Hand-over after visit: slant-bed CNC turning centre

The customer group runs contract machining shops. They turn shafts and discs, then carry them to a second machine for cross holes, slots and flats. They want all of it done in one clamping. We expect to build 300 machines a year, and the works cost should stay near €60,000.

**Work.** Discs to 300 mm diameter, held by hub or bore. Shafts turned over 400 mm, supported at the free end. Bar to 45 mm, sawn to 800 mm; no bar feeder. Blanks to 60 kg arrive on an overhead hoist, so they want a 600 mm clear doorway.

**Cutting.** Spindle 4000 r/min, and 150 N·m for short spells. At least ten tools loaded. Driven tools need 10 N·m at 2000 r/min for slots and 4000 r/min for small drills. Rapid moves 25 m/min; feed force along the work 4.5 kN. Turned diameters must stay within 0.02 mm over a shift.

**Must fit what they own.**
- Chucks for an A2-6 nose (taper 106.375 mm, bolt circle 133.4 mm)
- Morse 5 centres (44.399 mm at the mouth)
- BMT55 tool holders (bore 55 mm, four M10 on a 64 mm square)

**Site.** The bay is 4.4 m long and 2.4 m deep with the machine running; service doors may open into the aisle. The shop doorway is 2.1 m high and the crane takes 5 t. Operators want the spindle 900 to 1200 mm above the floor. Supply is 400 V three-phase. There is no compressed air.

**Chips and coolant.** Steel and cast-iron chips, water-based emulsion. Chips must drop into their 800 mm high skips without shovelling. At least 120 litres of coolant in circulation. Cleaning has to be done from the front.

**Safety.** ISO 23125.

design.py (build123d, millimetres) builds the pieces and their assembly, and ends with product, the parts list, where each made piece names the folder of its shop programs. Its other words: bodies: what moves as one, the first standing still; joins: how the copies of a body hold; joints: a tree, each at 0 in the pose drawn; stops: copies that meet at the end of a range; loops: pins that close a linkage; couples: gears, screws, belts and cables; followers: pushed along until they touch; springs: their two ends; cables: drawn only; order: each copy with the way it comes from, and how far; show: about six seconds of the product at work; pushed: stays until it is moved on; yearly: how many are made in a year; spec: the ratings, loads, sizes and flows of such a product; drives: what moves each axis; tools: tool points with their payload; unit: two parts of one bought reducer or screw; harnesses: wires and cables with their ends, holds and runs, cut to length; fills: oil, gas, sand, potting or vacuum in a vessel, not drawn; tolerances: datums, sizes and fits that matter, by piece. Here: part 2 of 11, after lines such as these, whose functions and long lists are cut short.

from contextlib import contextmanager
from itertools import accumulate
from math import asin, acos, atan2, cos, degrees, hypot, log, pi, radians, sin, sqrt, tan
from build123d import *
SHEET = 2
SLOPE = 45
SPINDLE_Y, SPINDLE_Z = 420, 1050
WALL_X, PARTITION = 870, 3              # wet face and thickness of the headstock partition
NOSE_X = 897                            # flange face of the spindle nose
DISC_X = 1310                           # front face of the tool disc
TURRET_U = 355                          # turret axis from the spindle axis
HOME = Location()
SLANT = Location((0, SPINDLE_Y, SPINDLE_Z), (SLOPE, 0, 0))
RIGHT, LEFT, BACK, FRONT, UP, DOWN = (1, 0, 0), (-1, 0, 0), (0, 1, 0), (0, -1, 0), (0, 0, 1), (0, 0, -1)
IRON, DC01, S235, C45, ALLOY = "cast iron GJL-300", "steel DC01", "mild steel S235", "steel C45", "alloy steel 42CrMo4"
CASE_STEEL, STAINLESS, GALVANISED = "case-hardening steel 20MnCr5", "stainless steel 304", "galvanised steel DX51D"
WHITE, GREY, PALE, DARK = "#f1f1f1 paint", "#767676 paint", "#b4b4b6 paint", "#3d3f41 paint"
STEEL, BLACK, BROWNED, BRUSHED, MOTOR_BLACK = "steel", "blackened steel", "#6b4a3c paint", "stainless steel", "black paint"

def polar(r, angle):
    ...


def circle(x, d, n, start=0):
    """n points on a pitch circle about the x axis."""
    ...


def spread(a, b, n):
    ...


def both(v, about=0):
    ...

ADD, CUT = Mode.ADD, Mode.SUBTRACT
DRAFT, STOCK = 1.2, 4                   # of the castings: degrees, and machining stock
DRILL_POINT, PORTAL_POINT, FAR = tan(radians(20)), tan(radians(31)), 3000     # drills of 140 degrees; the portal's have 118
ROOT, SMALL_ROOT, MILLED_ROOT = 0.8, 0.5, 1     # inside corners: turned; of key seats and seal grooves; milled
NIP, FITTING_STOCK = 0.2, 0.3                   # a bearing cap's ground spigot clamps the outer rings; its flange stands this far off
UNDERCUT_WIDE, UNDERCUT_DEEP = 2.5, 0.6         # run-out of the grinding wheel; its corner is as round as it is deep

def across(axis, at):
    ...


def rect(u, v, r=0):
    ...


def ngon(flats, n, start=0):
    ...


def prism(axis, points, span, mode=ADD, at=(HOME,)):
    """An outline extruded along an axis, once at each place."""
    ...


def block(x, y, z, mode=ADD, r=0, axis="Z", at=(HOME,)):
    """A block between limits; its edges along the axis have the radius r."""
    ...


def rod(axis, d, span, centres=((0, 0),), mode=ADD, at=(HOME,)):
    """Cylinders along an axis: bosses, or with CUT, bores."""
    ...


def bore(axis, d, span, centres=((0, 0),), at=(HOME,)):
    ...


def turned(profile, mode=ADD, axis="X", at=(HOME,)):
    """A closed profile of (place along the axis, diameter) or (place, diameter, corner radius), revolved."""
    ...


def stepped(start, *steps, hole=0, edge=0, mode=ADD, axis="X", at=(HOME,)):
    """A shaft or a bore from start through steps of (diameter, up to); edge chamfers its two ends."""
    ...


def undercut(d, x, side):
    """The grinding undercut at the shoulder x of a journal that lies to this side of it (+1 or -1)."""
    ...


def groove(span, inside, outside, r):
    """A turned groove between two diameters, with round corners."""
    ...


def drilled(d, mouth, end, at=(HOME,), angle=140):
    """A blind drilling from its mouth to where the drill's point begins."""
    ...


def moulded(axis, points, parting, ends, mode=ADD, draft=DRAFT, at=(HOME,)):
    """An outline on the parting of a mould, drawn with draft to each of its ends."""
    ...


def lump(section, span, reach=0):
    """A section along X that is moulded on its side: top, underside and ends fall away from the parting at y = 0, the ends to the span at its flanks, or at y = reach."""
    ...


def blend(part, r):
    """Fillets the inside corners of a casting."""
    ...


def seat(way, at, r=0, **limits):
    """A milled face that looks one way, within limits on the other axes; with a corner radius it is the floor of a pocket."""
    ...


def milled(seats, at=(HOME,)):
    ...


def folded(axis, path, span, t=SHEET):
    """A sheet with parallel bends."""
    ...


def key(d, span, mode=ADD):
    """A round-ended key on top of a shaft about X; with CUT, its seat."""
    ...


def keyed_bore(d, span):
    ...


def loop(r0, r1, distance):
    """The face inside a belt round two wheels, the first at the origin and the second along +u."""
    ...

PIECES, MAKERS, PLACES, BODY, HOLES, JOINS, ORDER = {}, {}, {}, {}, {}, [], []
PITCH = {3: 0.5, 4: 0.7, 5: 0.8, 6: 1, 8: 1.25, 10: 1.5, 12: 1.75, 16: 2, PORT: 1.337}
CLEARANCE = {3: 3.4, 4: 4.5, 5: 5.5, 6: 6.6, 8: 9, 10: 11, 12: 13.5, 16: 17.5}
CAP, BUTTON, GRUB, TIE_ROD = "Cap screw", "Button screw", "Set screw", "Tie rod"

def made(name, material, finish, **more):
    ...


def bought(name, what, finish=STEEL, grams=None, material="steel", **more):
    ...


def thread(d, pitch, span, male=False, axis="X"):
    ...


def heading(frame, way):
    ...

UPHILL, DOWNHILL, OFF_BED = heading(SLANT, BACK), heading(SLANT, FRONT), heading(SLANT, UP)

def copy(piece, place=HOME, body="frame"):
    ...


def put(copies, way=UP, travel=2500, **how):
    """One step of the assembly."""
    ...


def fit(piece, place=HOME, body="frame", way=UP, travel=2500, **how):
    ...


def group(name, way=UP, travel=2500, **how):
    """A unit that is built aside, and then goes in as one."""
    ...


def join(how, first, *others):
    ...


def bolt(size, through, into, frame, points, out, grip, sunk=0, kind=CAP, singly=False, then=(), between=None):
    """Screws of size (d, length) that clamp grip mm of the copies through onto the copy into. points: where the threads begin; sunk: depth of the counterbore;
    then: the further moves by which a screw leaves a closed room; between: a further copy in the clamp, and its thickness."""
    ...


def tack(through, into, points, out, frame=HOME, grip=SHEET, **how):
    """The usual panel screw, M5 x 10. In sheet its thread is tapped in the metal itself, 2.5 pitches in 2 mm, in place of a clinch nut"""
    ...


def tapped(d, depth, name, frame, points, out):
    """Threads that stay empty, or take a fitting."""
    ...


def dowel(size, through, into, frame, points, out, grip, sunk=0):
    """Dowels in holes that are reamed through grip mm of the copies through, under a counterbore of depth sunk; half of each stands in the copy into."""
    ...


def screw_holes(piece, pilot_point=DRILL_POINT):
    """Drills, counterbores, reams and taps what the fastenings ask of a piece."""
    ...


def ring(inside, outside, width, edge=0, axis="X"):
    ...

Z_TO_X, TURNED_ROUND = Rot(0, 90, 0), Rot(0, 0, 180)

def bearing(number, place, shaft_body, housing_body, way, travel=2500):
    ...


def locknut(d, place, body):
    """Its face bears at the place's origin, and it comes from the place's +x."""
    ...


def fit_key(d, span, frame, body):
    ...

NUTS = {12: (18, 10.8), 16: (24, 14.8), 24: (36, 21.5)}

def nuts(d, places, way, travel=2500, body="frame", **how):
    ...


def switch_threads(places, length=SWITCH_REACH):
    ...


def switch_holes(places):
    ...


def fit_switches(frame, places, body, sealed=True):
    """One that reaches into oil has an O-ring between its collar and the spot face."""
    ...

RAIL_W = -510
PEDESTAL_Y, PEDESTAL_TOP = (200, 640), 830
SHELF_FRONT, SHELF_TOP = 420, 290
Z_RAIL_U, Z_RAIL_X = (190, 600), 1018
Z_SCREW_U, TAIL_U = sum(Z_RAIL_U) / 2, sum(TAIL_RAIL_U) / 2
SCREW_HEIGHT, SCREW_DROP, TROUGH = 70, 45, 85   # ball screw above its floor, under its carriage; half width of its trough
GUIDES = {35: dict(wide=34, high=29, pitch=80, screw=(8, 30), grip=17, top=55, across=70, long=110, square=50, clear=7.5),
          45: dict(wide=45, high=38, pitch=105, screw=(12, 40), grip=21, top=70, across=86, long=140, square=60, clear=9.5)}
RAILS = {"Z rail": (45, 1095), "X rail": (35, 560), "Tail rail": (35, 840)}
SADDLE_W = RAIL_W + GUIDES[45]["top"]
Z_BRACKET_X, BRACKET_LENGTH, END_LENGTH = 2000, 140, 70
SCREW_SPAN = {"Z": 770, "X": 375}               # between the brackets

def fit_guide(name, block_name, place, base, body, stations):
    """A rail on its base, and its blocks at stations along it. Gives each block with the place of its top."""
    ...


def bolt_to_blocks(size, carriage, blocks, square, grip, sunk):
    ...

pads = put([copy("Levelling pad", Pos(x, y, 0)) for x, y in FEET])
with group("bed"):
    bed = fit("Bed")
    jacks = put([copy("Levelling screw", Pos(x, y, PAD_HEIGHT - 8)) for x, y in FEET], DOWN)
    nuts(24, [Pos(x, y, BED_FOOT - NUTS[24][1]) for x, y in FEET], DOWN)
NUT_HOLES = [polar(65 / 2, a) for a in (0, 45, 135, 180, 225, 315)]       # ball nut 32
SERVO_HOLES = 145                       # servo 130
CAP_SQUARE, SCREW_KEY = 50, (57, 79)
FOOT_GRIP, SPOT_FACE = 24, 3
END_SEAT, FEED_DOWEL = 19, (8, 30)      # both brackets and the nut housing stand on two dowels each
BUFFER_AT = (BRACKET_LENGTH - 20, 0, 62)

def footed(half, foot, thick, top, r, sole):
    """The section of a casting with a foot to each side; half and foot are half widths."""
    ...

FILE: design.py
@bought("Coupling", "backlash-free disc coupling 56, keyed clamp hubs 20 and 24, 60 N m", "aluminium", 380, "aluminium")
def make_coupling():
    with BuildPart() as part:
        stepped(0, (56, 24), (44, 27), (56, 33), (44, 36), (56, 60), edge=1)
        keyed_bore(20, (0, 29))
        keyed_bore(24, (29, 60))
        block((0, 22), both(0.75), (-30, 0), CUT, at=[HOME, Pos(38, 0, 0)])
    return part.part


SERVO_LENGTH = {"Z": 210, "X": 265, "Tool": 240}


def servo_case(name, length):
    """servo 130: the flange seats at x = 0 and the case runs toward +x."""
    with BuildPart() as part:
        block((0, 12), both(65), both(65), r=8, axis="X")
        prism("X", [(a * p, b * q) for a, b, pair in ((1, 1, 1), (-1, 1, -1), (-1, -1, 1), (1, -1, -1)) for p, q in ((64, 28), (28, 64))[::pair]], (12, length - 35))
        stepped(length - 35, (100, length), edge=3)
        rod("X", 110, (-6, 0))
        rod("Y", 30, (40, 92), [(length - 70, 0)])
        rod("Y", 22, (30, 78), [(length - 18, 0)])
        bore("X", 24.1, (-6, 60))
        screw_holes(name)
    return part.part


def servo_shaft():
    with BuildPart() as part:
        stepped(-55, (24, 59.9), edge=1)
        key(24, (-52, -20))
    return part.part


FEED_SERVO = "AC servo motor 130, 400 V 2.5 kW, 10 N m (30 peak), 3000 r/min, absolute encoder; for X with a 24 V spring brake"


@bought("Z motor case", FEED_SERVO, MOTOR_BLACK, 12000)
def make_z_motor_case():
    return servo_case("Z motor case", SERVO_LENGTH["Z"])


@bought("X motor case", FEED_SERVO, MOTOR_BLACK, 14000)
def make_x_motor_case():
    return servo_case("X motor case", SERVO_LENGTH["X"])


@bought("Feed motor shaft", FEED_SERVO)
def make_feed_motor_shaft():
    return servo_shaft()


def fit_feed(axis, frame, base, carriage_body, nut_at):
    """Builds a ball screw into its brackets, bolts it to its base and couples its motor. Gives the nut housing."""
    fixed, rotor = BODY[base], f"{axis.lower()} screw"
    to_motor, to_end = heading(frame, RIGHT), heading(frame, LEFT)
    at_nut, at_end = frame * Pos(nut_at, 0, 0), frame * Pos(-SCREW_SPAN[axis] - END_LENGTH, 0, 0)
    cap_holes = [(0, a, b) for a in both(CAP_SQUARE / 2) for b in both(CAP_SQUARE / 2)]
    with group(f"{axis} screw set", OFF_BED):
        screw, nut = put([copy(f"{axis} ball screw", frame, rotor), copy("Ball nut", at_nut, carriage_body)])
        housing = fit("Nut housing", at_nut, carriage_body, to_end)
        bolt((8, 30), nut, housing, at_nut, [(35, *p) for p in NUT_HOLES], RIGHT, 12)
        cap = fit("Bearing cap", frame, fixed, to_motor)
        for x in (4, 19):
            bearing("7205", frame * Pos(x, 0, 0), rotor, fixed, to_motor)
        bracket = fit("Motor bracket", frame, fixed, to_motor)
        bolt((6, 20), cap, bracket, frame, cap_holes, LEFT, 10, singly=True)
        locknut(25, frame * Pos(34, 0, 0), rotor)
        fit("Slide buffer", frame * Pos(*BUFFER_AT) * TURNED_ROUND, fixed, to_end, 20)
        tapped(6, 20, bracket, frame, [BUFFER_AT], LEFT)
        buffer = fit("Nut buffer", at_end * Pos(END_LENGTH, 0, 0), fixed, to_end)
        end = fit("End bracket", at_end, fixed, to_end)
        join("press", end, buffer)
        bearing("7205", at_end * Pos(4, 0, 0), rotor, fixed, to_end)
        locknut(25, at_end * Pos(4, 0, 0) * TURNED_ROUND, rotor)
        bolt((6, 20), fit("Bearing cap", at_end, fixed, to_end), end, at_end, cap_holes, LEFT, 10)
        fit_key(20, SCREW_KEY, frame, rotor)
        coupling = fit("Coupling", frame * Pos(54, 0, 0), rotor, to_motor)
    bolt((10, 40), bracket, base, frame, [(x, y, -SCREW_HEIGHT) for x in (20, 95) for y in both(65)], UP, FOOT_GRIP, SPOT_FACE)
    bolt((10, 40), end, base, at_end, [(x, y, -SCREW_HEIGHT) for x in both(22, END_LENGTH / 2) for y in both(55)], UP, FOOT_GRIP, SPOT_FACE)
    dowel(FEED_DOWEL, [bracket], base, frame, [(57.5, y, -SCREW_HEIGHT) for y in both(65)], UP, FOOT_GRIP + SPOT_FACE)
    dowel(FEED_DOWEL, [end], base, at_end, [(END_LENGTH / 2, y, -SCREW_HEIGHT) for y in both(58)], UP, FOOT_GRIP + SPOT_FACE)
    at_motor = frame * Pos(BRACKET_LENGTH, 0, 0)
    case, shaft = put([copy(f"{axis} motor case", at_motor, fixed), copy("Feed motor shaft", at_motor, rotor)], to_motor)
    bolt((8, 30), case, bracket, at_motor, circle(0, SERVO_HOLES, 4, 45), RIGHT, 12)
    join("clamp", coupling, screw, shaft)
    return housing, at_nut


# ================================================================ saddle and cross slide
SADDLE_X = DISC_X + 290
SADDLE = SLANT * Pos(SADDLE_X, 0, 0)
SLIDE = SADDLE * Pos(0, TURRET_U, 0)
NECK, WING, WING_TOP = 170, 285, -402   # half widths
SADDLE_U, BRIDGE_U = (130, 660), (90, 810)
Z_BLOCK_X = both(215)
CENTRE_HEIGHT, SLIDE_W = 100, -180      # turret axis above the slide; underside of the slide
SLIDE_HALF, SLIDE_U = 155, (-115, 325)
X_RAIL_X, X_RAIL_U = both(115), 215
X_BLOCK_U = (45, 265)                   # from the turret axis
X_RAIL_W = SLIDE_W - GUIDES[35]["top"]
X_FLOOR = SLIDE_W - SCREW_DROP - SCREW_HEIGHT
KERB_W = -187                           # top of the saddle's side walls
X_BRACKET_U, X_NUT_U = 665, 140
X_CHAIN_X, CHANNEL_FLOOR, TONGUE_W = 112, -150, -109    # the hoses' way across the slide
SLIDE_PARTING = SLIDE_W + 43
TRAY_DRAIN, TRAY_DRAINS = 20, [(x, BRIDGE_U[0] + 27) for x in (-130, 0, 130)]       # from the tray's lowest line onto the cover strip
X_SKIRT, X_COVER_U = 45, (-255, 145)    # the sliding cover laps the kerbs up to the back cover's reach
RIB_WIDE, RIB_HIGH, RIB_PITCH = 44, 10, 48      # the ribbed strips under the turret
COVER_RIB_X, COVER_RIB_U = (-146, 0, 146), (X_COVER_U[0], -146)
FLANK_RIB_W, FLANK_RIB_U = -260, (100, 590)
X_PAD_U = (X_RAIL_U - 5, X_RAIL_U + RAILS["X rail"][1] + 5)
NOSE_CHAMFER = [(BRIDGE_U[0] - 5, KERB_W - 7), (BRIDGE_U[0] + 7, KERB_W + 5), (BRIDGE_U[0] - 5, KERB_W + 5)]
SADDLE_SEATS = [seat("-Z", SADDLE_W), seat("+Z", KERB_W), seat("-Y", BRIDGE_U[0]), seat("+Y", BRIDGE_U[1]), seat("+Y", SADDLE_U[1], z=(-FAR, WING_TOP + 6)),
                *[seat("+Z", X_RAIL_W, x=(x - half, x + 30), y=(X_PAD_U[0] - 20, FAR)) for x, half in zip(X_RAIL_X, (GUIDES[35]["wide"] / 2, 35))],
                *[seat("+Z", X_FLOOR, 10, x=both(TROUGH - 2), y=(u - 12, u + length + 20)) for u, length in ((X_BRACKET_U, BRACKET_LENGTH), (X_BRACKET_U - SCREW_SPAN["X"] - END_LENGTH, END_LENGTH))]]
SLIDE_SEATS = [seat("-Z", SLIDE_W), seat("+Z", -CENTRE_HEIGHT), seat("-Y", SLIDE_U[0]), seat("+Y", SLIDE_U[1]),
               seat("+Z", -CENTRE_HEIGHT - 20, 12, x=(-SLIDE_HALF - 20, -100), y=both(82)),             # room for the turret's flange
               seat("+Z", CHANNEL_FLOOR, 16, x=both(37, X_CHAIN_X), y=(85, SLIDE_U[1] + 20)),
               seat("+Z", TONGUE_W, 10, x=(X_CHAIN_X - 70, SLIDE_HALF + 20), y=(SLIDE_U[1] - 75, SLIDE_U[1] + 20))]


def saddle_form():
    """Moulded on its side, parted in the middle."""
    sole, more = SADDLE_W - 21, 6
    with BuildPart() as part:
        moulded("X", rect((SADDLE_U[0] + 4, SADDLE_U[1] + 9), (sole + 5, WING_TOP + 6), 8), 0, both(WING))
        moulded("X", [(SADDLE_U[0] - 1, sole, 8), (SADDLE_U[1] + 14, sole, 8), (SADDLE_U[1] + 14, -383, 20), (BRIDGE_U[1] + more, X_FLOOR - 34, 8), (BRIDGE_U[1] + more, KERB_W + more),
                      (BRIDGE_U[0] - more, KERB_W + more), (BRIDGE_U[0] - more, -300, 8), (SADDLE_U[0] - 1, -360, 20)], 0, both(NECK))
        blend(part, 4)
    return part.part


def saddle_cores():
    """The tray with its rail pads and the trough of the ball screw, and the sole with six rooms between its ribs."""
    pad, floor, top = X_RAIL_W + 5, X_RAIL_W - 10, KERB_W + 40
    side = [(TROUGH, X_FLOOR + 3, 8), (TROUGH + 3, pad, 3), (X_RAIL_X[1] + 26, pad, 3), (X_RAIL_X[1] + 27, floor, 4), (NECK - 13, floor, 5), (NECK - 12, top, 0)]
    with BuildPart() as tray:
        block(both(NECK - 13), (BRIDGE_U[0] + 16, X_PAD_U[0]), (X_FLOOR + 1, top), r=10, axis="X")
        fillet([e for face in tray.faces().filter_by(Axis.X) for e in face.edges()], 6)
        prism("Y", side + [(-x, w, r) for x, w, r in side[::-1]], (X_PAD_U[0] - 1, BRIDGE_U[1] + 40))
        block(both(TROUGH + 1), both(12, X_PAD_U[0]), (X_FLOOR + 1, top), r=3, axis="Y")
    with BuildPart() as rooms:
        for u, inner in (((152, 322), 10), ((340, 450), 42), ((468, 638), 10)):
            for x in ((inner, NECK - 22), (22 - NECK, -inner)):
                block(x, u, (SADDLE_W - 40, X_FLOOR - 26))
        fillet(rooms.edges(), 12)
        block(both(WING + 10), (SADDLE_U[0] - 12, SADDLE_U[1] + 20), (SADDLE_W - 50, SADDLE_W - STOCK))
    return [tray.part, rooms.part]


@made("Saddle", IRON, DARK)
def make_saddle():
    with BuildPart() as part:
        add(saddle_form())
        add(saddle_cores(), mode=CUT)
        milled(SADDLE_SEATS)
        prism("X", NOSE_CHAMFER, both(WING), CUT)
        bore("Z", TRAY_DRAIN, (WING_TOP, X_FLOOR + 20), TRAY_DRAINS)
        screw_holes("Saddle", PORTAL_POINT)
    return part.part


def cross_slide_form():
    """Parted at half its height; the pockets on both sides leave their own sand."""
    sole, top = SLIDE_W - STOCK, STOCK - CENTRE_HEIGHT
    with BuildPart() as part:
        moulded("Z", rect(both(SLIDE_HALF + 1), (SLIDE_U[0] - STOCK, SLIDE_U[1] + STOCK), 10), SLIDE_PARTING, [sole, top])
        for x, u in ((both(70), (-4, 100)), (both(66), (180, 300)), ((-138, -9), (-95, -34)), ((9, 138), (-95, -34)), ((-138, -82), (106, 204))):
            moulded("Z", rect(x, u, 14), sole, [SLIDE_PARTING - 1], CUT, 2 * DRAFT)
        for x, u in (((-130, -100), (222, 310)), ((100, 130), (-20, 74)), ((-133, -103), (-20, 78)), (both(27, X_CHAIN_X), (92, 310)), (both(26), (142, 168))):
            moulded("Z", rect(x, u, 12), top, [SLIDE_PARTING + 1], CUT, 2 * DRAFT)
        blend(part, 6)
    return part.part


@made("Cross slide", IRON, DARK)
def make_cross_slide():
    with BuildPart() as part:
        add(cross_slide_form())
        milled(SLIDE_SEATS)
        bore("Z", 20, (SLIDE_W, -CENTRE_HEIGHT), [(-106, 130), (62, 135)])      # for the oil tubes
        screw_holes("Cross slide")
    return part.part


z_blocks = [b for u in Z_RAIL_U for b in fit_guide("Z rail", "Z block", SLANT * Pos(Z_RAIL_X, u, RAIL_W), bed, "saddle", [SADDLE_X + x - Z_RAIL_X for x in Z_BLOCK_X])]
Z_FEED = SLANT * Pos(Z_BRACKET_X, Z_SCREW_U, SADDLE_W - SCREW_DROP)
z_housing, z_nut_place = fit_feed("Z", Z_FEED, bed, "saddle", SADDLE_X - Z_BRACKET_X)
saddle = fit("Saddle", SADDLE, "saddle", OFF_BED)
bolt_to_blocks((10, 40), saddle, z_blocks, GUIDES[45]["square"], 26, WING_TOP + SPOT_FACE - SADDLE_W - 26)
tapped(16, 27, saddle, SADDLE, [(x, Z_SCREW_U, WING_TOP + SPOT_FACE) for x in Z_BLOCK_X], UP)       # eye bolts
HOUSING_HOLES = [(x, y, SCREW_DROP) for x in (-22, 2) for y in both(40)]
HOUSING_DOWELS = [(22, y, SCREW_DROP) for y in both(40)]
bolt((10, 100), saddle, z_housing, z_nut_place, HOUSING_HOLES, UP, 85, X_FLOOR + SPOT_FACE - SADDLE_W - 85)
dowel(FEED_DOWEL, [saddle], z_housing, z_nut_place, HOUSING_DOWELS, UP, FOOT_GRIP, X_FLOOR + SPOT_FACE - SADDLE_W - FOOT_GRIP)

UP_THE_SLOPE = Rot(0, 0, 90)
x_blocks = [b for x in X_RAIL_X for b in fit_guide("X rail", "Guide block 35", SADDLE * Pos(x, X_RAIL_U, X_RAIL_W) * UP_THE_SLOPE, saddle, "cross slide", [TURRET_U + u - X_RAIL_U for u in X_BLOCK_U])]
X_FEED = SADDLE * Pos(0, X_BRACKET_U, SLIDE_W - SCREW_DROP) * UP_THE_SLOPE
x_housing, x_nut_place = fit_feed("X", X_FEED, saddle, "cross slide", TURRET_U + X_NUT_U - X_BRACKET_U)


@made("X nose cover", STAINLESS, BRUSHED)
def make_x_nose_cover():
    with BuildPart() as part:
        folded("X", [(X_RAIL_U - 12, KERB_W + SHEET), (BRIDGE_U[0] - SHEET, KERB_W + SHEET), (BRIDGE_U[0] - SHEET, -300)], both(NECK))
        screw_holes("X nose cover")
    return part.part


@made("X sliding cover", STAINLESS, BRUSHED)
def make_x_sliding_cover():
    with BuildPart() as part:
        folded("Y", [(NECK + 4, SLIDE_W - X_SKIRT), (NECK + 4, SLIDE_W), (-NECK - 4, SLIDE_W), (-NECK - 4, SLIDE_W - X_SKIRT)], X_COVER_U)
        side = [(151.5, -12, 1), (151.5, 104, 1), (136, 104, 3), (136, X_COVER_U[1] + 1, 0)]       # round the lower blocks
        prism("Z", side + [(-x, u, r) for x, u, r in side[::-1]], (SLIDE_W - SHEET, SLIDE_W), CUT)
        screw_holes("X sliding cover")
    return part.part


def ribbed_strip(span):
    """A shallow channel along the slope; its two ribs stiffen what it lies on, and lead the coolant down."""
    folded("Y", [(-RIB_WIDE / 2, RIB_HIGH), (-RIB_WIDE / 2, 0), (RIB_WIDE / 2, 0), (RIB_WIDE / 2, RIB_HIGH)], span)


@made("X cover strip", STAINLESS, BRUSHED)
def make_x_cover_strip():
    with BuildPart() as part:
        ribbed_strip(COVER_RIB_U)
    return part.part


@made("Saddle flank strip", STAINLESS, BRUSHED)
def make_saddle_flank_strip():
    with BuildPart() as part:
        ribbed_strip(FLANK_RIB_U)
        screw_holes("Saddle flank strip")
    return part.part


WIPER, WIPER_WIDE = dict(finish="black rubber", material="rubber NBR"), 8


@bought("Cover wiper", "bond-on way wiper 8 x 3, 340 long", **WIPER)
def make_cover_wiper():
    high = SLIDE_W - KERB_W - 2 * SHEET
    with BuildPart() as part:
        prism("X", [(0, 0), (0, high / 2), (3 - WIPER_WIDE, high), (-WIPER_WIDE, high), (-WIPER_WIDE, 0)], both(NECK))
    return part.part


tack(fit("X nose cover", SADDLE, "saddle", DOWNHILL), saddle, [(x, BRIDGE_U[0], -275) for x in both(110)], FRONT, SADDLE)
join("glue", "X nose cover-1", fit("Cover wiper", SADDLE * Pos(0, X_RAIL_U - 12, KERB_W + SHEET), "saddle", OFF_BED))
for side, out in ((-1, LEFT), (1, RIGHT)):
    for w in (FLANK_RIB_W, FLANK_RIB_W - RIB_PITCH):
        at_strip = SADDLE * Pos(side * NECK, 0, w) * Rot(0, 90 * side, 0)
        tack(fit("Saddle flank strip", at_strip, "saddle", out, 60), saddle, [(0, u, 0) for u in spread(FLANK_RIB_U[0] + 35, FLANK_RIB_U[1] - 35, 3)], UP, at_strip)
with group("cross slide", OFF_BED):
    slide = fit("Cross slide", SLIDE, "cross slide")
    with group("x sliding cover", heading(SLANT, DOWN)):
        sliding_cover = fit("X sliding cover", SLIDE, "cross slide")
        join("weld", sliding_cover, *(fit("X cover strip", SLIDE * Pos(x, 0, SLIDE_W), "cross slide", OFF_BED) for x in COVER_RIB_X))       # spot welds
    tack(sliding_cover, slide, [(side * x, u, SLIDE_W) for x, u in ((65, -20), (145, -20), (145, 132)) for side in (-1, 1)], DOWN, SLIDE)
bolt_to_blocks((8, 30), slide, x_blocks, GUIDES[35]["square"], 19, 61)
tapped(12, 22, slide, SLIDE, [(-60, 168, -CENTRE_HEIGHT)], UP)        # eye bolt
bolt((10, 80), slide, x_housing, x_nut_place, HOUSING_HOLES, UP, 65, 15)
dowel(FEED_DOWEL, [slide], x_housing, x_nut_place, HOUSING_DOWELS, UP, FOOT_GRIP, -CENTRE_HEIGHT - SLIDE_W - FOOT_GRIP)


# ================================================================ headstock, spindle and main drive
# The spindle's frame: zero on the axis at the flange face of the nose.
SPINDLE = Pos(NOSE_X, SPINDLE_Y, SPINDLE_Z)
HEAD_X, HEAD_HALF, HEAD_FOOT = (-472, -72), 150, 215
HEAD_BASE = PEDESTAL_TOP - SPINDLE_Z
SLEEVE_D, SLEEVE_FLANGE, SLEEVE_FACE = 190, 250, -47
CAP_LENGTH = WALL_X - NOSE_X - SLEEVE_FACE                  # the front cap ends flush with the partition
SPINDLE_BORE = 65
NOSE_D, NOSE_HIGH, NOSE_CIRCLE, NOSE_FLANGE = 106.375, 14, 133.4, 165       # A2-6 nose
NOSE_ROOT, NOSE_TIP = (NOSE_D - 2 * x * tan(radians(7.125)) for x in (UNDERCUT_WIDE, NOSE_HIGH))
BUTTON_SEAT, BUTTON_DEPTH = 19.1, 7
BUTTON_AT, *NOSE_TAPS = [polar(NOSE_CIRCLE / 2, a) for a in range(75, 435, 30)]
NOSE_TAP_DEPTH = 23.5
FRONT_BEARINGS, REAR_BEARING = (-75, -129), -468
RING_X, PULLEY_X, PULLEY_WIDE = -504, -590, 70
SPINDLE_PULLEY, MOTOR_PULLEY, GROOVES = 208, 112, 5         # datum diameters, V pulley SPZ
MOTOR_Y, PLATE_THICK = 620, 25
PLATE_RISE, STUD_LENGTH, STUD_DEPTH = 41, 130, 26           # the plate goes up 25 to fit the belt, and down as far to take it up
MOTOR_Z = SHELF_TOP + PLATE_RISE + PLATE_THICK + 132
MAIN_MOTOR = Pos(NOSE_X + PULLEY_X - 10, MOTOR_Y, MOTOR_Z)  # zero at the shaft's shoulder
BELT_CENTRES = hypot(MOTOR_Y - SPINDLE_Y, MOTOR_Z - SPINDLE_Z)
BELT_ANGLE = degrees(atan2(MOTOR_Z - SPINDLE_Z, MOTOR_Y - SPINDLE_Y))
GROOVE_X = [11 + 12 * k for k in range(GROOVES)]
MOTOR_STUDS = [(x, y) for x in (-255, -25) for y in both(165)]
MOTOR_FEET = [(x, y, -132) for x in (-89, -267) for y in both(108)]       # IEC 132M
ADAPTER_X, ADAPTER_PILOT, CYLINDER_X = -625, 4, -715
STAY_Y = 55
DRAW_STROKE, WEDGE_ANGLE = 16, 13
CHUCK_D, CHUCK_FACE = 210, 103
JAWS = [Rot(120 * k, 0, 0) for k in range(3)]
JAW_SCREWS = (71, 96)                                       # jaw 8 in
BRAKE_PORT, CHUCK_PORTS, LEAK_PORT = (-20, 60, 155), [(x, 34, 86) for x in (-782, -748)], (-765, 0, -135)
COLLECTOR_PORT = (-830, 0, -115)                            # coolant that runs back through the draw tube
STROKE_RING = -828.5                                        # seen by the switches for open and shut
STROKE_SWITCHES = [Rot(a, 0, 0) * Pos(x, 0, 46) for a, x in zip((45, 0), both(DRAW_STROKE / 2 - 2, STROKE_RING))]
HEAD_SEATS = [seat("-Z", HEAD_BASE), seat("-X", HEAD_X[0]), seat("+X", HEAD_X[1]), seat("+Z", HEAD_HALF, x=(-FAR, HEAD_X[0] + 50)), seat("+Z", HEAD_HALF, x=(HEAD_X[1] - 50, FAR))]
SPINDLE_END, PULLEY_KEY = -608, (PULLEY_X + 8, PULLEY_X + 71)
SPINDLE_STEPS = [(80, PULLEY_X + 1), (85, -492), (90, REAR_BEARING + 37), (97, -156), (100, FRONT_BEARINGS[0] + 24), (116, -25)]     # diameter, up to
SPINDLE_THREADS = {100: (-156, FRONT_BEARINGS[1] - 3), 90: (-492, REAR_BEARING - 3), 80: (SPINDLE_END, PULLEY_X - 3)}       # each ends in a relief


def headstock_form():
    with BuildPart() as part:
        lump(footed(HEAD_HALF, HEAD_FOOT, 42, HEAD_HALF + STOCK, 70, HEAD_BASE - STOCK - 2), (HEAD_X[0] - 1.4, HEAD_X[1] + 1.4))
        for x in spread(HEAD_X[0] + 70, HEAD_X[1] - 70, 6):     # cooling ribs
            lump(rect(both(HEAD_HALF + 12), (-100, HEAD_HALF + 16), 80), both(5, x))
        blend(part, 3)
    return part.part


def headstock_core():
    with BuildPart() as part:
        block((HEAD_X[0] + 60, HEAD_X[1] - 70), both(HEAD_HALF - 25), (HEAD_BASE - 60, HEAD_HALF - 22), r=45, axis="X")
        fillet([e for face in part.faces().filter_by(Axis.X) for e in face.edges()], 12)
        rod("X", SLEEVE_D - 2 * STOCK, (HEAD_X[0] - 60, HEAD_X[1] + 60))
    return part.part


@made("Headstock", IRON, DARK)
def make_headstock():
    with BuildPart() as part:
        add(headstock_form())
        add(headstock_core(), mode=CUT)
        milled(HEAD_SEATS)
        stepped(HEAD_X[0], (SLEEVE_D, HEAD_X[1]), edge=2, mode=CUT)
        screw_holes("Headstock")
    return part.part


def relief(d, x):
    """The groove in which a thread of pitch 2 runs out."""
    groove((x, x + 4), d - 3, d + 8, ROOT)


@made("Spindle", CASE_STEEL, STEEL, threads=[*[thread(d, 2, span, True) for d, span in SPINDLE_THREADS.items()],
                                            *[{"male": False, "d": 12, "pitch": PITCH[12], "from": [0, *p], "to": [-NOSE_TAP_DEPTH, *p]} for p in NOSE_TAPS]])
def make_spindle():
    with BuildPart() as part:
        stepped(SPINDLE_END, *SPINDLE_STEPS, (NOSE_FLANGE, 0), edge=1)
        turned([(0, 0), (0, NOSE_D), (NOSE_HIGH, NOSE_TIP), (NOSE_HIGH, 0)])
        turned([(SPINDLE_END, 0), (SPINDLE_END, SPINDLE_BORE), (NOSE_HIGH - 100, SPINDLE_BORE), (NOSE_HIGH, 70), (NOSE_HIGH, 0)], CUT)      # 70, 1:20 inner taper
        for x in (-43, -36):                                                                                                # slinger grooves
            groove((x, x + 3), 110, 120, SMALL_ROOT)
        for d, x in SPINDLE_STEPS[1:]:
            undercut(d, x, -1)
        undercut(NOSE_ROOT, 0, 1)
        bore("X", BUTTON_SEAT, (-BUTTON_DEPTH, 0), [BUTTON_AT])
        for d, span in SPINDLE_THREADS.items():
            relief(d, span[1])
        key(85, PULLEY_KEY, CUT)
        screw_holes("Spindle")
    return part.part


@made("Drive button", C45, BLACK)
def make_drive_button():
    with BuildPart() as part:
        stepped(-BUTTON_DEPTH, (19.05, 6), edge=0.8)
        screw_holes("Drive button")
    return part.part


@made("Spindle sleeve", C45, STEEL)
def make_spindle_sleeve():
    with BuildPart() as part:
        stepped(HEAD_X[0], (SLEEVE_D - 0.03, HEAD_X[0] + 70), (SLEEVE_D - 4, HEAD_X[1] - 90), (SLEEVE_D - 0.03, HEAD_X[1]), (SLEEVE_FLANGE, SLEEVE_FACE), edge=1.5)
        stepped(HEAD_X[0], (140, REAR_BEARING + 37), (134, FRONT_BEARINGS[1]), (150, SLEEVE_FACE), edge=0.5, mode=CUT)
        screw_holes("Spindle sleeve")
    return part.part


@made("Front labyrinth cap", C45, BLACK)
def make_front_labyrinth_cap():
    with BuildPart() as part:
        stepped(-4, (149.9, NIP), (204, CAP_LENGTH), hole=116.6)
        for x in (3.5, 10.5):
            stepped(x, (124, x + 4), mode=CUT)
        drilled(4, (CAP_LENGTH, 0, -63), (4, 0, -63))           # drains both grooves into the work area
        screw_holes("Front labyrinth cap")
    return part.part


@made("Rear labyrinth cap", C45, BLACK)
def make_rear_labyrinth_cap():
    with BuildPart() as part:
        stepped(-12, (186, 0), (139.9, 4), hole=120.6)
        stepped(-8, (128, -4), mode=CUT)
        screw_holes("Rear labyrinth cap")
    return part.part


@made("Inner spacer", C45, STEEL)
def make_inner_spacer():
    return ring(100.05, 114, FRONT_BEARINGS[0] - FRONT_BEARINGS[1] - 24, 0.5)


@made("Outer spacer", C45, STEEL)
def make_outer_spacer():
    return ring(134, 149.9, FRONT_BEARINGS[0] - FRONT_BEARINGS[1] - 24, 0.5)


def groove_half(datum_d, d):
    """Half the width of an SPZ groove at the diameter d."""
    return 4.25 + (d - datum_d) / 2 * tan(radians(19))


def v_grooves(datum_d):
    rim, root = datum_d + 6, datum_d - 18
    turned([(-groove_half(datum_d, rim), rim), (-groove_half(datum_d, root), root), (groove_half(datum_d, root), root), (groove_half(datum_d, rim), rim)], CUT, at=[Pos(x, 0, 0) for x in GROOVE_X])


@made("Spindle pulley", C45, BLACK)
def make_spindle_pulley():
    with BuildPart() as part:
        stepped(-ADAPTER_PILOT, (SPINDLE_PULLEY + 4, PULLEY_WIDE), (120, RING_X - PULLEY_X), edge=1)
        v_grooves(SPINDLE_PULLEY)
        keyed_bore(85, (0, RING_X - PULLEY_X))
        bore("X", 180, (-ADAPTER_PILOT, 0))                     # pilot of the cylinder adapter
        screw_holes("Spindle pulley")
    return part.part


@made("Motor pulley", C45, BLACK)
def make_motor_pulley():
    with BuildPart() as part:
        stepped(-10, (64, 0), (MOTOR_PULLEY + 4, PULLEY_WIDE), edge=1)
        v_grooves(MOTOR_PULLEY)
        keyed_bore(38, (-10, PULLEY_WIDE))                      # keyed hub 38
    return part.part


PULLEY_WASHER = 5                       # thin, so that the belts pass between its screw and the bed


@made("Pulley washer", C45, BLACK)
def make_pulley_washer():
    with BuildPart() as part:
        stepped(0, (56, PULLEY_WASHER), edge=1)
        screw_holes("Pulley washer")
    return part.part


@bought("Spindle belt", "narrow V belt XPZ 1700, one of a matched set of five", "black rubber", material="rubber")
def make_spindle_belt():
    course = lambda x, rise: across("X", x) * loop(SPINDLE_PULLEY / 2 + rise, MOTOR_PULLEY / 2 + rise, BELT_CENTRES)
    with BuildPart() as part:
        extrude(course(-5, 2), 10, dir=RIGHT)
        loft([course(side * groove_half(0, 2 * rise), rise) for side, rise in ((-1, 3), (-1, -6), (1, -6), (1, 3))], ruled=True, mode=CUT)
    return part.part


@made("Brake disc", C45, STEEL)
def make_brake_disc():
    with BuildPart() as part:
        stepped(0, (290, 8), hole=120.05, edge=0.5)
        screw_holes("Brake disc")
    return part.part


@bought("Brake calliper", "hydraulic disc brake calliper for the C axis, 8 mm disc, 400 N m at 40 bar", MOTOR_BLACK, 3200)
def make_brake_calliper():
    with BuildPart() as part:
        block((-66, 0), both(45), (116, 176), r=12, axis="X")
        block((-48.3, -39.7), both(50), (100, 148), CUT)
        block((-10, 45), both(45), (HEAD_HALF, HEAD_HALF + 18), r=6)
        rod("Y", 14, (40, BRAKE_PORT[1]), [BRAKE_PORT[::2]])
        screw_holes("Brake calliper")
    return part.part


@bought("Encoder ring", "magnetic spindle encoder, toothed ring 85 x 129, 256 teeth")
def make_encoder_ring():
    return ring(85, 129, 12)


@bought("Encoder head", "magnetic spindle encoder head, 5 V, 1 Vpp", "black plastic", 90, "PBT-GF30")
def make_encoder_head():
    with BuildPart() as part:
        block((-33, -19), both(22), (-86, -64.8))
        screw_holes("Encoder head")
    return part.part


@made("Encoder bracket", "aluminium 6061-T6", "aluminium")
def make_encoder_bracket():
    with BuildPart() as part:
        prism("Y", [(0, -130), (0, -96), (-13, -96), (-13, -66), (-19, -66), (-19, -130)], both(22))
        screw_holes("Encoder bracket")
    return part.part


MAIN = "AC spindle motor 11 kW (15 kW for 15 min), 400 V, 1500 to 10000 r/min, IEC 132M feet, with fan and encoder"


@bought("Main motor case", MAIN, MOTOR_BLACK, 92000)
def make_main_motor_case():
    with BuildPart() as part:
        prism("X", ngon(236, 8), (-330, -30))
        block((-60, -8), both(118), both(118), r=30, axis="X")
        block((-420, -300), both(120), both(120), r=30, axis="X")
        rod("X", 110, (-8, -1))
        block((-290, -66), (60, 135), (-132, -116), r=8, at=[HOME, Pos(0, -195, 0)])
        block((-290, -66), both(80), (-125, -80))
        block((-400, -240), both(75), (115, 185), r=8)          # terminal box
        bore("Z", 22, (-116, 125), [p[:2] for p in MOTOR_FEET])
        stepped(-420, (190, -414), hole=60, mode=CUT)           # fan mouth
        bore("X", 45.1, (-120, 0))
        screw_holes("Main motor case")
    return part.part


@bought("Main motor shaft", MAIN)
def make_main_motor_shaft():
    with BuildPart() as part:
        stepped(-119.9, (45, 0), (38, 80), edge=1)
        key(38, (5, 75))
        screw_holes("Main motor shaft")
    return part.part


@made("Motor plate", S235, DARK)
def make_motor_plate():
    with BuildPart() as part:
        block((-285, 5), both(195), (0, PLATE_THICK), r=10)     # IEC 132M base
        bore("Z", CLEARANCE[16], (0, PLATE_THICK), MOTOR_STUDS)
        screw_holes("Motor plate")
    return part.part


@bought("Motor stud", f"ROD M16x{STUD_LENGTH}", "zinc steel")
def make_motor_stud():
    with BuildPart() as part:
        stepped(-STUD_LENGTH, (16, 0), edge=1, axis="Z")
    return part.part

@made("Cylinder adapter", C45, BLACK)
def make_cylinder_adapter():
    with BuildPart() as part:
        stepped(0, (196, PULLEY_X - ADAPTER_X - ADAPTER_PILOT - 1), (179.97, PULLEY_X - ADAPTER_X), hole=113, edge=1)
        bore("X", 130, (0, 6))
        screw_holes("Cylinder adapter")
    return part.part


ROTARY = "hollow rotary hydraulic cylinder 155, bore 52, stroke 22, 40 bar, with check valves and coolant collector"


@bought("Rotary cylinder barrel", ROTARY, "aluminium", 7500, "aluminium")
def make_rotary_cylinder_barrel():
    with BuildPart() as part:
        stepped(-818, (110, -811.9), (100, CYLINDER_X), (196, ADAPTER_X), (129.97, ADAPTER_X + 5))
        stepped(-818, (70.1, CYLINDER_X + 16), (155, ADAPTER_X - 18), (70.1, ADAPTER_X + 5), mode=CUT)
        screw_holes("Rotary cylinder barrel")
    return part.part


@bought("Rotary cylinder piston", ROTARY, threads=[thread(60, 2, (-655, -625))])
def make_rotary_cylinder_piston():
    with BuildPart() as part:
        stepped(-830, (70, -688), (154.9, -654), (70, -625), hole=52)
        stepped(STROKE_RING - 1.5, (90, STROKE_RING + 1.5), hole=52)
        bore("X", 60, (-655, -625))
    return part.part


@bought("Rotary cylinder housing", ROTARY, "aluminium", 3500, "aluminium", threads=switch_threads(STROKE_SWITCHES, 8))
def make_rotary_cylinder_housing():
    with BuildPart() as part:
        stepped(-850, (140, CYLINDER_X - 0.1), edge=4)
        stepped(0, (158, 5), at=[Pos(x, 0, 0) for x in spread(-790, -735, 6)])
        block((-800, -730), both(24), (60, 98), r=6)
        rod("Y", 14, (20, CHUCK_PORTS[0][1]), [p[::2] for p in CHUCK_PORTS])
        rod("Z", 34, (LEAK_PORT[2], -60), [LEAK_PORT[:2]])      # leak oil drain
        rod("Z", 30, (COLLECTOR_PORT[2], -60), [COLLECTOR_PORT[:2]])
        stepped(-850, (54, -844), (120, -811.8), (100.1, CYLINDER_X), mode=CUT)
        switch_holes(STROKE_SWITCHES)
        screw_holes("Rotary cylinder housing")
    return part.part


@made("Cylinder stay", S235, DARK)
def make_cylinder_stay():
    """Cranked, so that it passes midway between the belt's two runs."""
    front_edge = [(HEAD_X[0], STAY_Y - 30), (-600, STAY_Y - 30, 10), (-655, -30, 10), (-800, -30)]
    rear_edge = [(-800, 30), (-678, 30, 10), (-623, STAY_Y + 30, 10), (HEAD_X[0], STAY_Y + 30)]
    with BuildPart() as part:
        folded("Y", [(HEAD_X[0], -210), (HEAD_X[0], -165), (-690, -165), (-720, -118), (-800, -118)], (-30, STAY_Y + 30), 5)
        prism("Z", front_edge + rear_edge, (-210, -110), Mode.INTERSECT)
        block((-830, -747.5), both(17.1), (-130, -110), CUT, 17)
        screw_holes("Cylinder stay")
    return part.part


@made("Draw tube", ALLOY, BLACK, threads=[thread(60, 2, (-653, -620), True), thread(60, 2, (18, 48), True)])
def make_draw_tube():
    with BuildPart() as part:
        stepped(-653, (60, 48), hole=52, edge=1)
        for x in (-620, 14):
            relief(60, x)
    return part.part


CHUCK = "hollow three-jaw power chuck 8 in, A2-6 mount, bore 52, 5000 r/min, with hard jaws"


def wedge_hook(span, play, mode, at=(HOME,)):
    """The inclined T by which the wedge draws a master jaw."""
    r = lambda x: 38 - (x - 72) * tan(radians(WEDGE_ANGLE))
    prism("Y", [(span[0], r(span[0]) - play), (span[1], r(span[1]) - play), (span[1], r(span[1]) + 7 + play), (span[0], r(span[0]) + 7 + play)], both(12 + play), mode, at)
    prism("Y", [(span[0], r(span[0]) + 2), (span[1], r(span[1]) + 2), (span[1], 62), (span[0], 62)], both(6 + play), mode, at)


def jaw_guide(play):
    side = [(62 - play, 13 + play), (74 - play, 13 + play), (74 - play, 25 + play), (86 + play, 25 + play), (86 + play, 17.5 + play), (CHUCK_FACE + 2, 17.5 + play)]
    return side + [(x, -y) for x, y in side[::-1]]


def t_nut_section(play):
    side = [(88 - play, 10 + play), (96, 10 + play), (96, 7 + play), (CHUCK_FACE + 1.5 + 10 * play, 7 + play)]
    return side + [(x, -y) for x, y in side[::-1]]


@bought("Chuck body", CHUCK)
def make_chuck_body():
    with BuildPart() as part:
        stepped(0, (170, 12), (CHUCK_D, CHUCK_FACE), edge=3)
        turned([(0, 0), (0, NOSE_D), (NOSE_HIGH, NOSE_TIP), (18, NOSE_TIP), (18, 110.1), (96, 110.1), (96, 52), (CHUCK_FACE, 52), (CHUCK_FACE, 0)], CUT)     # A2-6 chuck
        for d in (88, 120, 150):
            stepped(CHUCK_FACE - 0.5, (d + 1.6, CHUCK_FACE), hole=d, mode=CUT)
        prism("Z", jaw_guide(0.04), (45, CHUCK_D), CUT, JAWS)
        bore("X", 19.6, (0, 8), [BUTTON_AT])
        bore("Z", 10, (95, 106), [(58, 0)], [Rot(25, 0, 0)])    # for the lifting eye
        screw_holes("Chuck body")
    return part.part


@bought("Chuck wedge", CHUCK, BLACK, threads=[thread(60, 2, (26, 50))])
def make_chuck_wedge():
    with BuildPart() as part:
        stepped(26, (80, 52), (110, 87), hole=52)
        bore("X", 60, (26, 50))
        wedge_hook((51, 90), 0.04, CUT, JAWS)
    return part.part


@bought("Master jaw", CHUCK)
def make_master_jaw():
    with BuildPart() as part:
        prism("Z", jaw_guide(0), (58, 103))
        wedge_hook((62, 82), 0, ADD)
        prism("Z", t_nut_section(0.1), (50, 110), CUT)
        stepped(99, (13, 103), hole=6, mode=CUT, axis="Z", at=[Pos(77, 0, 0)])      # grease nipple
    return part.part


@bought("Jaw T-nut", "T-nut for a power chuck 8 in, slot 14, 2 x M12", BLACK)
def make_jaw_t_nut():
    with BuildPart() as part:
        prism("Z", t_nut_section(0), (JAW_SCREWS[0] - 10, JAW_SCREWS[1] + 9))
        screw_holes("Jaw T-nut")
    return part.part


@bought("Top jaw", "stepped hard top jaw 8 in, serration 1.5 x 60 degrees")
def make_top_jaw():
    with BuildPart() as part:
        prism("Y", [(0, 30), (56, 30), (56, 62), (44, 62), (44, 83), (32, 83), (32, 114), (0, 114)], both(17.5))
        prism("X", [(-5, 30), (5, 30), (17.5, 40), (17.5, 107), (9, 114), (-9, 114), (-17.5, 107), (-17.5, 40)], (0, 60), Mode.INTERSECT)
        block((0, 1.5), both(18), (29, 31.5), CUT, at=[Pos(x, 0, 0) for x in range(8, 54, 7)])
        block((0, 1.5), both(18), (112.5, 115), CUT, at=[Pos(x, 0, 0) for x in range(14, 30, 6)])
        block((14, 32), both(0.75), (112.5, 115), CUT, at=[Pos(0, y, 0) for y in both(3)])
        block((8, 56), both(0.75), (29, 31.5), CUT)
        block((0, 1.5), both(18), (-1.5, 0), CUT, at=[Pos(x + step, 0, z) for x, z in ((32, 83), (44, 62)) for step in (3, 7.5)])       # teeth of the steps
        bore("X", 19, (20, 60), [(0, 2 * JAW_SCREWS[0] - JAW_SCREWS[1])])
        bore("X", 13.5, (0, 20), [(0, 2 * JAW_SCREWS[0] - JAW_SCREWS[1])])
        screw_holes("Top jaw")
    return part.part


def on_spindle(x):
    return SPINDLE * Pos(x, 0, 0)


headstock = fit("Headstock", SPINDLE)
bolt((16, 70), headstock, bed, SPINDLE, [(x, y, HEAD_BASE) for x in spread(HEAD_X[0] + 35, HEAD_X[1] - 35, 3) for y in both(HEAD_FOOT - 28)], UP, 40, SPOT_FACE)
dowel((12, 50), [headstock], bed, SPINDLE, [(HEAD_X[0] + 115, 28 - HEAD_FOOT, HEAD_BASE), (HEAD_X[1] - 115, HEAD_FOOT - 28, HEAD_BASE)], UP, 40 + SPOT_FACE)
tapped(16, 32, headstock, SPINDLE, [(x, 0, HEAD_HALF) for x in (HEAD_X[0] + 28, HEAD_X[1] - 28)], UP)       # eye bolts in the end walls, the rear one under the calliper
with group("spindle cartridge", RIGHT, 700):
    spindle = fit("Spindle", SPINDLE, "spindle")
    tapped(8, 22, spindle, SPINDLE, [(-BUTTON_DEPTH, *BUTTON_AT)], RIGHT)      # through the flange
    bolt((8, 20), fit("Drive button", SPINDLE * Pos(0, *BUTTON_AT), "spindle", RIGHT), spindle, SPINDLE, [(-BUTTON_DEPTH, *BUTTON_AT)], RIGHT, 4, BUTTON_DEPTH + 2)
    front_cap = fit("Front labyrinth cap", on_spindle(SLEEVE_FACE), way=LEFT)
    bearing("7020", on_spindle(FRONT_BEARINGS[0]), "spindle", "frame", LEFT)
    put([copy("Inner spacer", on_spindle(FRONT_BEARINGS[1] + 24), "spindle"), copy("Outer spacer", on_spindle(FRONT_BEARINGS[1] + 24))], LEFT)
    bearing("7020", on_spindle(FRONT_BEARINGS[1]), "spindle", "frame", LEFT)
    locknut(100, on_spindle(FRONT_BEARINGS[1]) * TURNED_ROUND, "spindle")
    sleeve = fit("Spindle sleeve", SPINDLE, way=LEFT)
    bolt((8, 20), front_cap, sleeve, SPINDLE, circle(SLEEVE_FACE, 184, 6), RIGHT, 8, CAP_LENGTH - 8)
    bearing("NN3018", on_spindle(REAR_BEARING), "spindle", "frame", LEFT)
    locknut(90, on_spindle(REAR_BEARING) * TURNED_ROUND, "spindle")
    bolt((6, 20), fit("Rear labyrinth cap", on_spindle(HEAD_X[0]), way=LEFT), sleeve, SPINDLE, circle(HEAD_X[0], 166, 4, 45), LEFT, 5.5, 6.5)
bolt((12, 30), sleeve, headstock, SPINDLE, circle(HEAD_X[1], 226, 8, 22.5), RIGHT, 12, 13)
fit("Encoder ring", on_spindle(RING_X), "spindle", LEFT)
with group("encoder", LEFT):
    encoder_bracket = fit("Encoder bracket", on_spindle(HEAD_X[0]))
    bolt((4, 10), fit("Encoder head", on_spindle(HEAD_X[0]), way=LEFT), encoder_bracket, on_spindle(HEAD_X[0]), [(-19, y, -77) for y in both(14)], LEFT, 4, 10, BUTTON)
bolt((5, 30), encoder_bracket, headstock, on_spindle(HEAD_X[0]), [(0, y, -115) for y in both(12)], LEFT, 19)
fit_key(85, PULLEY_KEY, SPINDLE, "spindle")
with group("spindle pulley", LEFT):
    pulley = fit("Spindle pulley", on_spindle(PULLEY_X), "spindle")
    bolt((8, 16), fit("Brake disc", on_spindle(PULLEY_X + PULLEY_WIDE), "spindle", RIGHT), pulley, SPINDLE, circle(PULLEY_X + PULLEY_WIDE, 160, 6), RIGHT, 8, kind=BUTTON)
locknut(80, on_spindle(PULLEY_X) * TURNED_ROUND, "spindle")
bolt((8, 30), fit("Brake calliper", on_spindle(HEAD_X[0])), headstock, on_spindle(HEAD_X[0]), [(30, y, HEAD_HALF) for y in both(30)], UP, 18)

SHELF = MAIN_MOTOR * Pos(0, 0, SHELF_TOP - MOTOR_Z)
tapped(16, 36, bed, SHELF, [(*p, 0) for p in MOTOR_STUDS], UP)          # through the shelf
put([copy("Motor stud", SHELF * Pos(*p, STUD_LENGTH - STUD_DEPTH)) for p in MOTOR_STUDS], UP, STUD_DEPTH + 5)
nuts(16, [SHELF * Pos(*p, PLATE_RISE - NUTS[16][1]) for p in MOTOR_STUDS], UP, STUD_LENGTH)
motor_plate = fit("Motor plate", SHELF * Pos(0, 0, PLATE_RISE), path=[[0, 0, STUD_LENGTH], [-1000, 0, 0]])
nuts(16, [SHELF * Pos(*p, PLATE_RISE + PLATE_THICK) for p in MOTOR_STUDS], UP, STUD_LENGTH)
with group("main motor", LEFT):
    main_case, main_shaft = put([copy("Main motor case", MAIN_MOTOR), copy("Main motor shaft", MAIN_MOTOR, "main rotor")])
    fit("Motor pulley", MAIN_MOTOR * Pos(10, 0, 0), "main rotor", RIGHT)
    bolt((12, 30), fit("Pulley washer", MAIN_MOTOR * Pos(80, 0, 0), "main rotor", RIGHT), main_shaft, MAIN_MOTOR, [(80, 0, 0)], RIGHT, PULLEY_WASHER)
tapped(10, PLATE_THICK + 1, motor_plate, MAIN_MOTOR, MOTOR_FEET, UP)
bolt((10, 30), main_case, motor_plate, MAIN_MOTOR, MOTOR_FEET, UP, 16)
for x in GROOVE_X:                      # one by one past the motor pulley's end, with the motor raised
    fit("Spindle belt", on_spindle(PULLEY_X + x) * Rot(BELT_ANGLE, 0, 0), in_place="wound")

adapter = fit("Cylinder adapter", on_spindle(ADAPTER_X), "spindle", LEFT)
bolt((10, 40), adapter, pulley, SPINDLE, circle(PULLEY_X, 154, 6, 30), LEFT, 24, 11)
bolt((8, 20), fit("Cylinder stay", SPINDLE, way=LEFT), headstock, SPINDLE, [(HEAD_X[0], y, -195) for y in both(16, STAY_Y)], LEFT, 5)
with group("chuck cylinder", LEFT):
    barrel, _, _ = put([copy("Rotary cylinder barrel", SPINDLE, "spindle"), copy("Rotary cylinder piston", SPINDLE, "draw tube"), copy("Rotary cylinder housing", SPINDLE)])
    fit("Draw tube", SPINDLE, "draw tube", RIGHT)
    fit_switches(SPINDLE, STROKE_SWITCHES, "frame", sealed=False)
bolt((10, 40), barrel, adapter, SPINDLE, circle(ADAPTER_X, 176, 6), LEFT, 23, 67)
CHUCK_BOLTS = [a + b for a in (30, 150, 270) for b in both(15)]


def fit_chuck():
    chuck, *_ = put([copy("Chuck body", SPINDLE, "spindle"), copy("Chuck wedge", SPINDLE, "draw tube"), *[copy("Master jaw", SPINDLE * jaw, f"jaw {k}") for k, jaw in enumerate(JAWS, 1)]], RIGHT, 300)
    bolt((12, 110), chuck, spindle, SPINDLE, [(0, *polar(NOSE_CIRCLE / 2, a)) for a in CHUCK_BOLTS], RIGHT, 90, 13)
    tapped(12, NOSE_TAP_DEPTH, spindle, SPINDLE, [(0, *p) for p in NOSE_TAPS], RIGHT)
    for k, jaw in enumerate(JAWS, 1):
        t_nut = fit("Jaw T-nut", SPINDLE * jaw, f"jaw {k}", heading(jaw, UP), 100)
        top_jaw = fit("Top jaw", on_spindle(CHUCK_FACE + 2) * jaw, f"jaw {k}", RIGHT, 100)
        bolt((12, 30), top_jaw, t_nut, SPINDLE * jaw, [(CHUCK_FACE + 1.5, 0, r) for r in JAW_SCREWS], RIGHT, 15, 45)


# ================================================================ driven-tool turret
# The turret's frame: the slant frame, with zero on the turret axis at the front face of the disc.
TURRET = SLANT * Pos(DISC_X, TURRET_U, 0)
STATIONS, DISC_FLATS, DISC_THICK = 12, 330, 100
STATION_X, STATION_SQUARE, STATION_BORE = DISC_THICK // 2, 64, 55        # BMT55
SLOT_HALF, KEY_HALF = 6, 5.985          # its key slots and a holder's keys, both ground
WORKING, AXIAL_STATION = 90, 270         # angles of the station that faces the spindle, and of the right-angle holder, which stands away from the turning holders, as its nut leads their tips
TOOL_AXIS, TOOL_TIP = 70, 110           # axial tools and the turning tool's tip above a station's face
TEETH_X, FACE_TEETH, LOCK_STROKE = 122, 24, 5       # face-tooth coupling
CASE_X = (117, 350)
ROOT_X, CREST_X, FLANGE_X, GLAND_END = TEETH_X - 0.5, TEETH_X + 4, DISC_THICK + 5, 146
PISTON_END = 168
SEALS = {"Piston seal": 159, "Neck seal": 134, "Bore seal": 150}
PISTON_PINS = [(0, w) for w in both(74)]
TURRET_BEARINGS = (185, 280)
GEAR_X = (302, 328)
MODULE, GEAR_TEETH, PINION_TEETH = 2.5, 66, 22
PINION_W = MODULE * (GEAR_TEETH + PINION_TEETH) / 2
COVER_FACE, INDEX_FACE, TOOL_MOTOR_FACE = 370, 360, 458
BEVEL_MODULE, BEVEL_TEETH, SPIRAL = 3, 20, 20       # at this spiral angle the thrust parts the gears whichever way they run
BEVEL_BORE, BEVEL_HUB, BEVEL_KEY = 22, 34, (20, 42)     # places count from the cones' apex
BEVEL_BEARING, FAR_BEARING, MESH_SHIM = (44, 56), (-47, -35), 1       # the radial gear lies between its two bearings
HEAD_FRONT, HEAD_ROOM, TUBE_FLANGE = -34, 67, 88
HEAD_SCREWS = [polar(39, side * a) for side in (-1, 1) for a in (50, 90)]
COUPLING_KEY, TUBE_FACE = (375, 397), 77
TANG_R = (68, 82)                       # drive tang DIN 1809
CHAMBER_END = PISTON_END + LOCK_STROKE
DISC_CIRCLE, GLAND_SEAL_X, RING_SEAL_X = 120, 138, CHAMBER_END + 5.5
DISC_SEAL_GROOVE = rect((DISC_THICK, DISC_THICK + 3), (159, 168), SMALL_ROOT)       # behind the disc, outside lip and teeth
LIP_X = FLANGE_X                        # the disc's ring lies on the fixed ring's lip: a ground and greased thrust face
TOOTH_NIP = 0.01                        # the disc ring's teeth are ground this much higher, so that the piston presses it on the lip before it beds in the fixed ring
RING_CIRCLE, FLANGE_D, THRUST_BORE, LIP_RELIEF = 204, 134, 134.6, 143    # the fixed ring's lip takes the locking force off the bearings
PLUG_FLOOR, PLUG_BEADS, STATION_DEPTH = -16, (-22, -32), 48
GEAR_CASE = [(-102, -98, 8), (102, -98, 8), (102, 60, 40), (50, 161, 20), (-50, 161, 20), (-102, 60, 40)]
GEAR_KEY = (GEAR_X[0] + 3.5, GEAR_X[1] - 0.5)       # square-ended, so that it bears over its whole length
GEAR_KEYSEAT = (GEAR_KEY[0] - 5, GEAR_KEY[1] + 5)
GEAR_NIPPLE = (sum(GEAR_X) / 2, GEAR_CASE[1][0], 10)       # greases the index gears
TURRET_EYE, EYE_SEAT = Rot(-SLOPE, 0, 0) * Pos(225, 0, 93), 32      # upright when the turret hangs at the bed's slope
GEAR_LID = 4
LOCK_PORTS = [(GLAND_END + 2, 116, -14), (CHAMBER_END - 0.5, 116, 14)]      # unlock, lock
LOCK_DRILLS, LOCK_DRILL_END = (4, 8), 80        # the lock port runs on into the chamber's end wall, so that the piston never covers it
LOCK_SWITCH = [Rot(-40, 0, 0) * Pos(GLAND_END + 5.5, 0, 88.7)]
OUTLET, FEED_R = (-40, -20), 99         # coolant: on a station's face, and the height of its drilling along the disc
BUSH = (-FEED_R, OUTLET[1])             # the transfer bush behind the working station
BUSH_END, BUSH_SEAL_X, SPRING_END = 128, 123, 143
COOLANT_PORT = (154, BUSH[0], 68)
TURRET_SEATS = [seat("-Z", -CENTRE_HEIGHT, x=(CHAMBER_END - 3, FAR)), seat("-X", CASE_X[0]), seat("+X", CASE_X[1]), seat("+Y", LOCK_PORTS[0][1])]


def station(angle):
    """Zero in the middle of a station's face, z outward."""
    return Rot(angle, 0, 0) * Pos(STATION_X, 0, DISC_FLATS / 2)


ALL_STATIONS = [station(k * 360 / STATIONS) for k in range(STATIONS)]
TOOTH_PLACES = [Rot(k * 360 / FACE_TEETH, 0, 0) for k in range(FACE_TEETH)]
STATION_HOLES = [(a, b, 0) for a in both(STATION_SQUARE / 2) for b in both(STATION_SQUARE / 2)]
RADIAL = TURRET * Pos(STATION_X, 0, 0) * Rot(0, 0, -90)     # x from the turret axis toward the working station


def tooth_half(x):
    return 3 + (x - TEETH_X) * tan(radians(30))
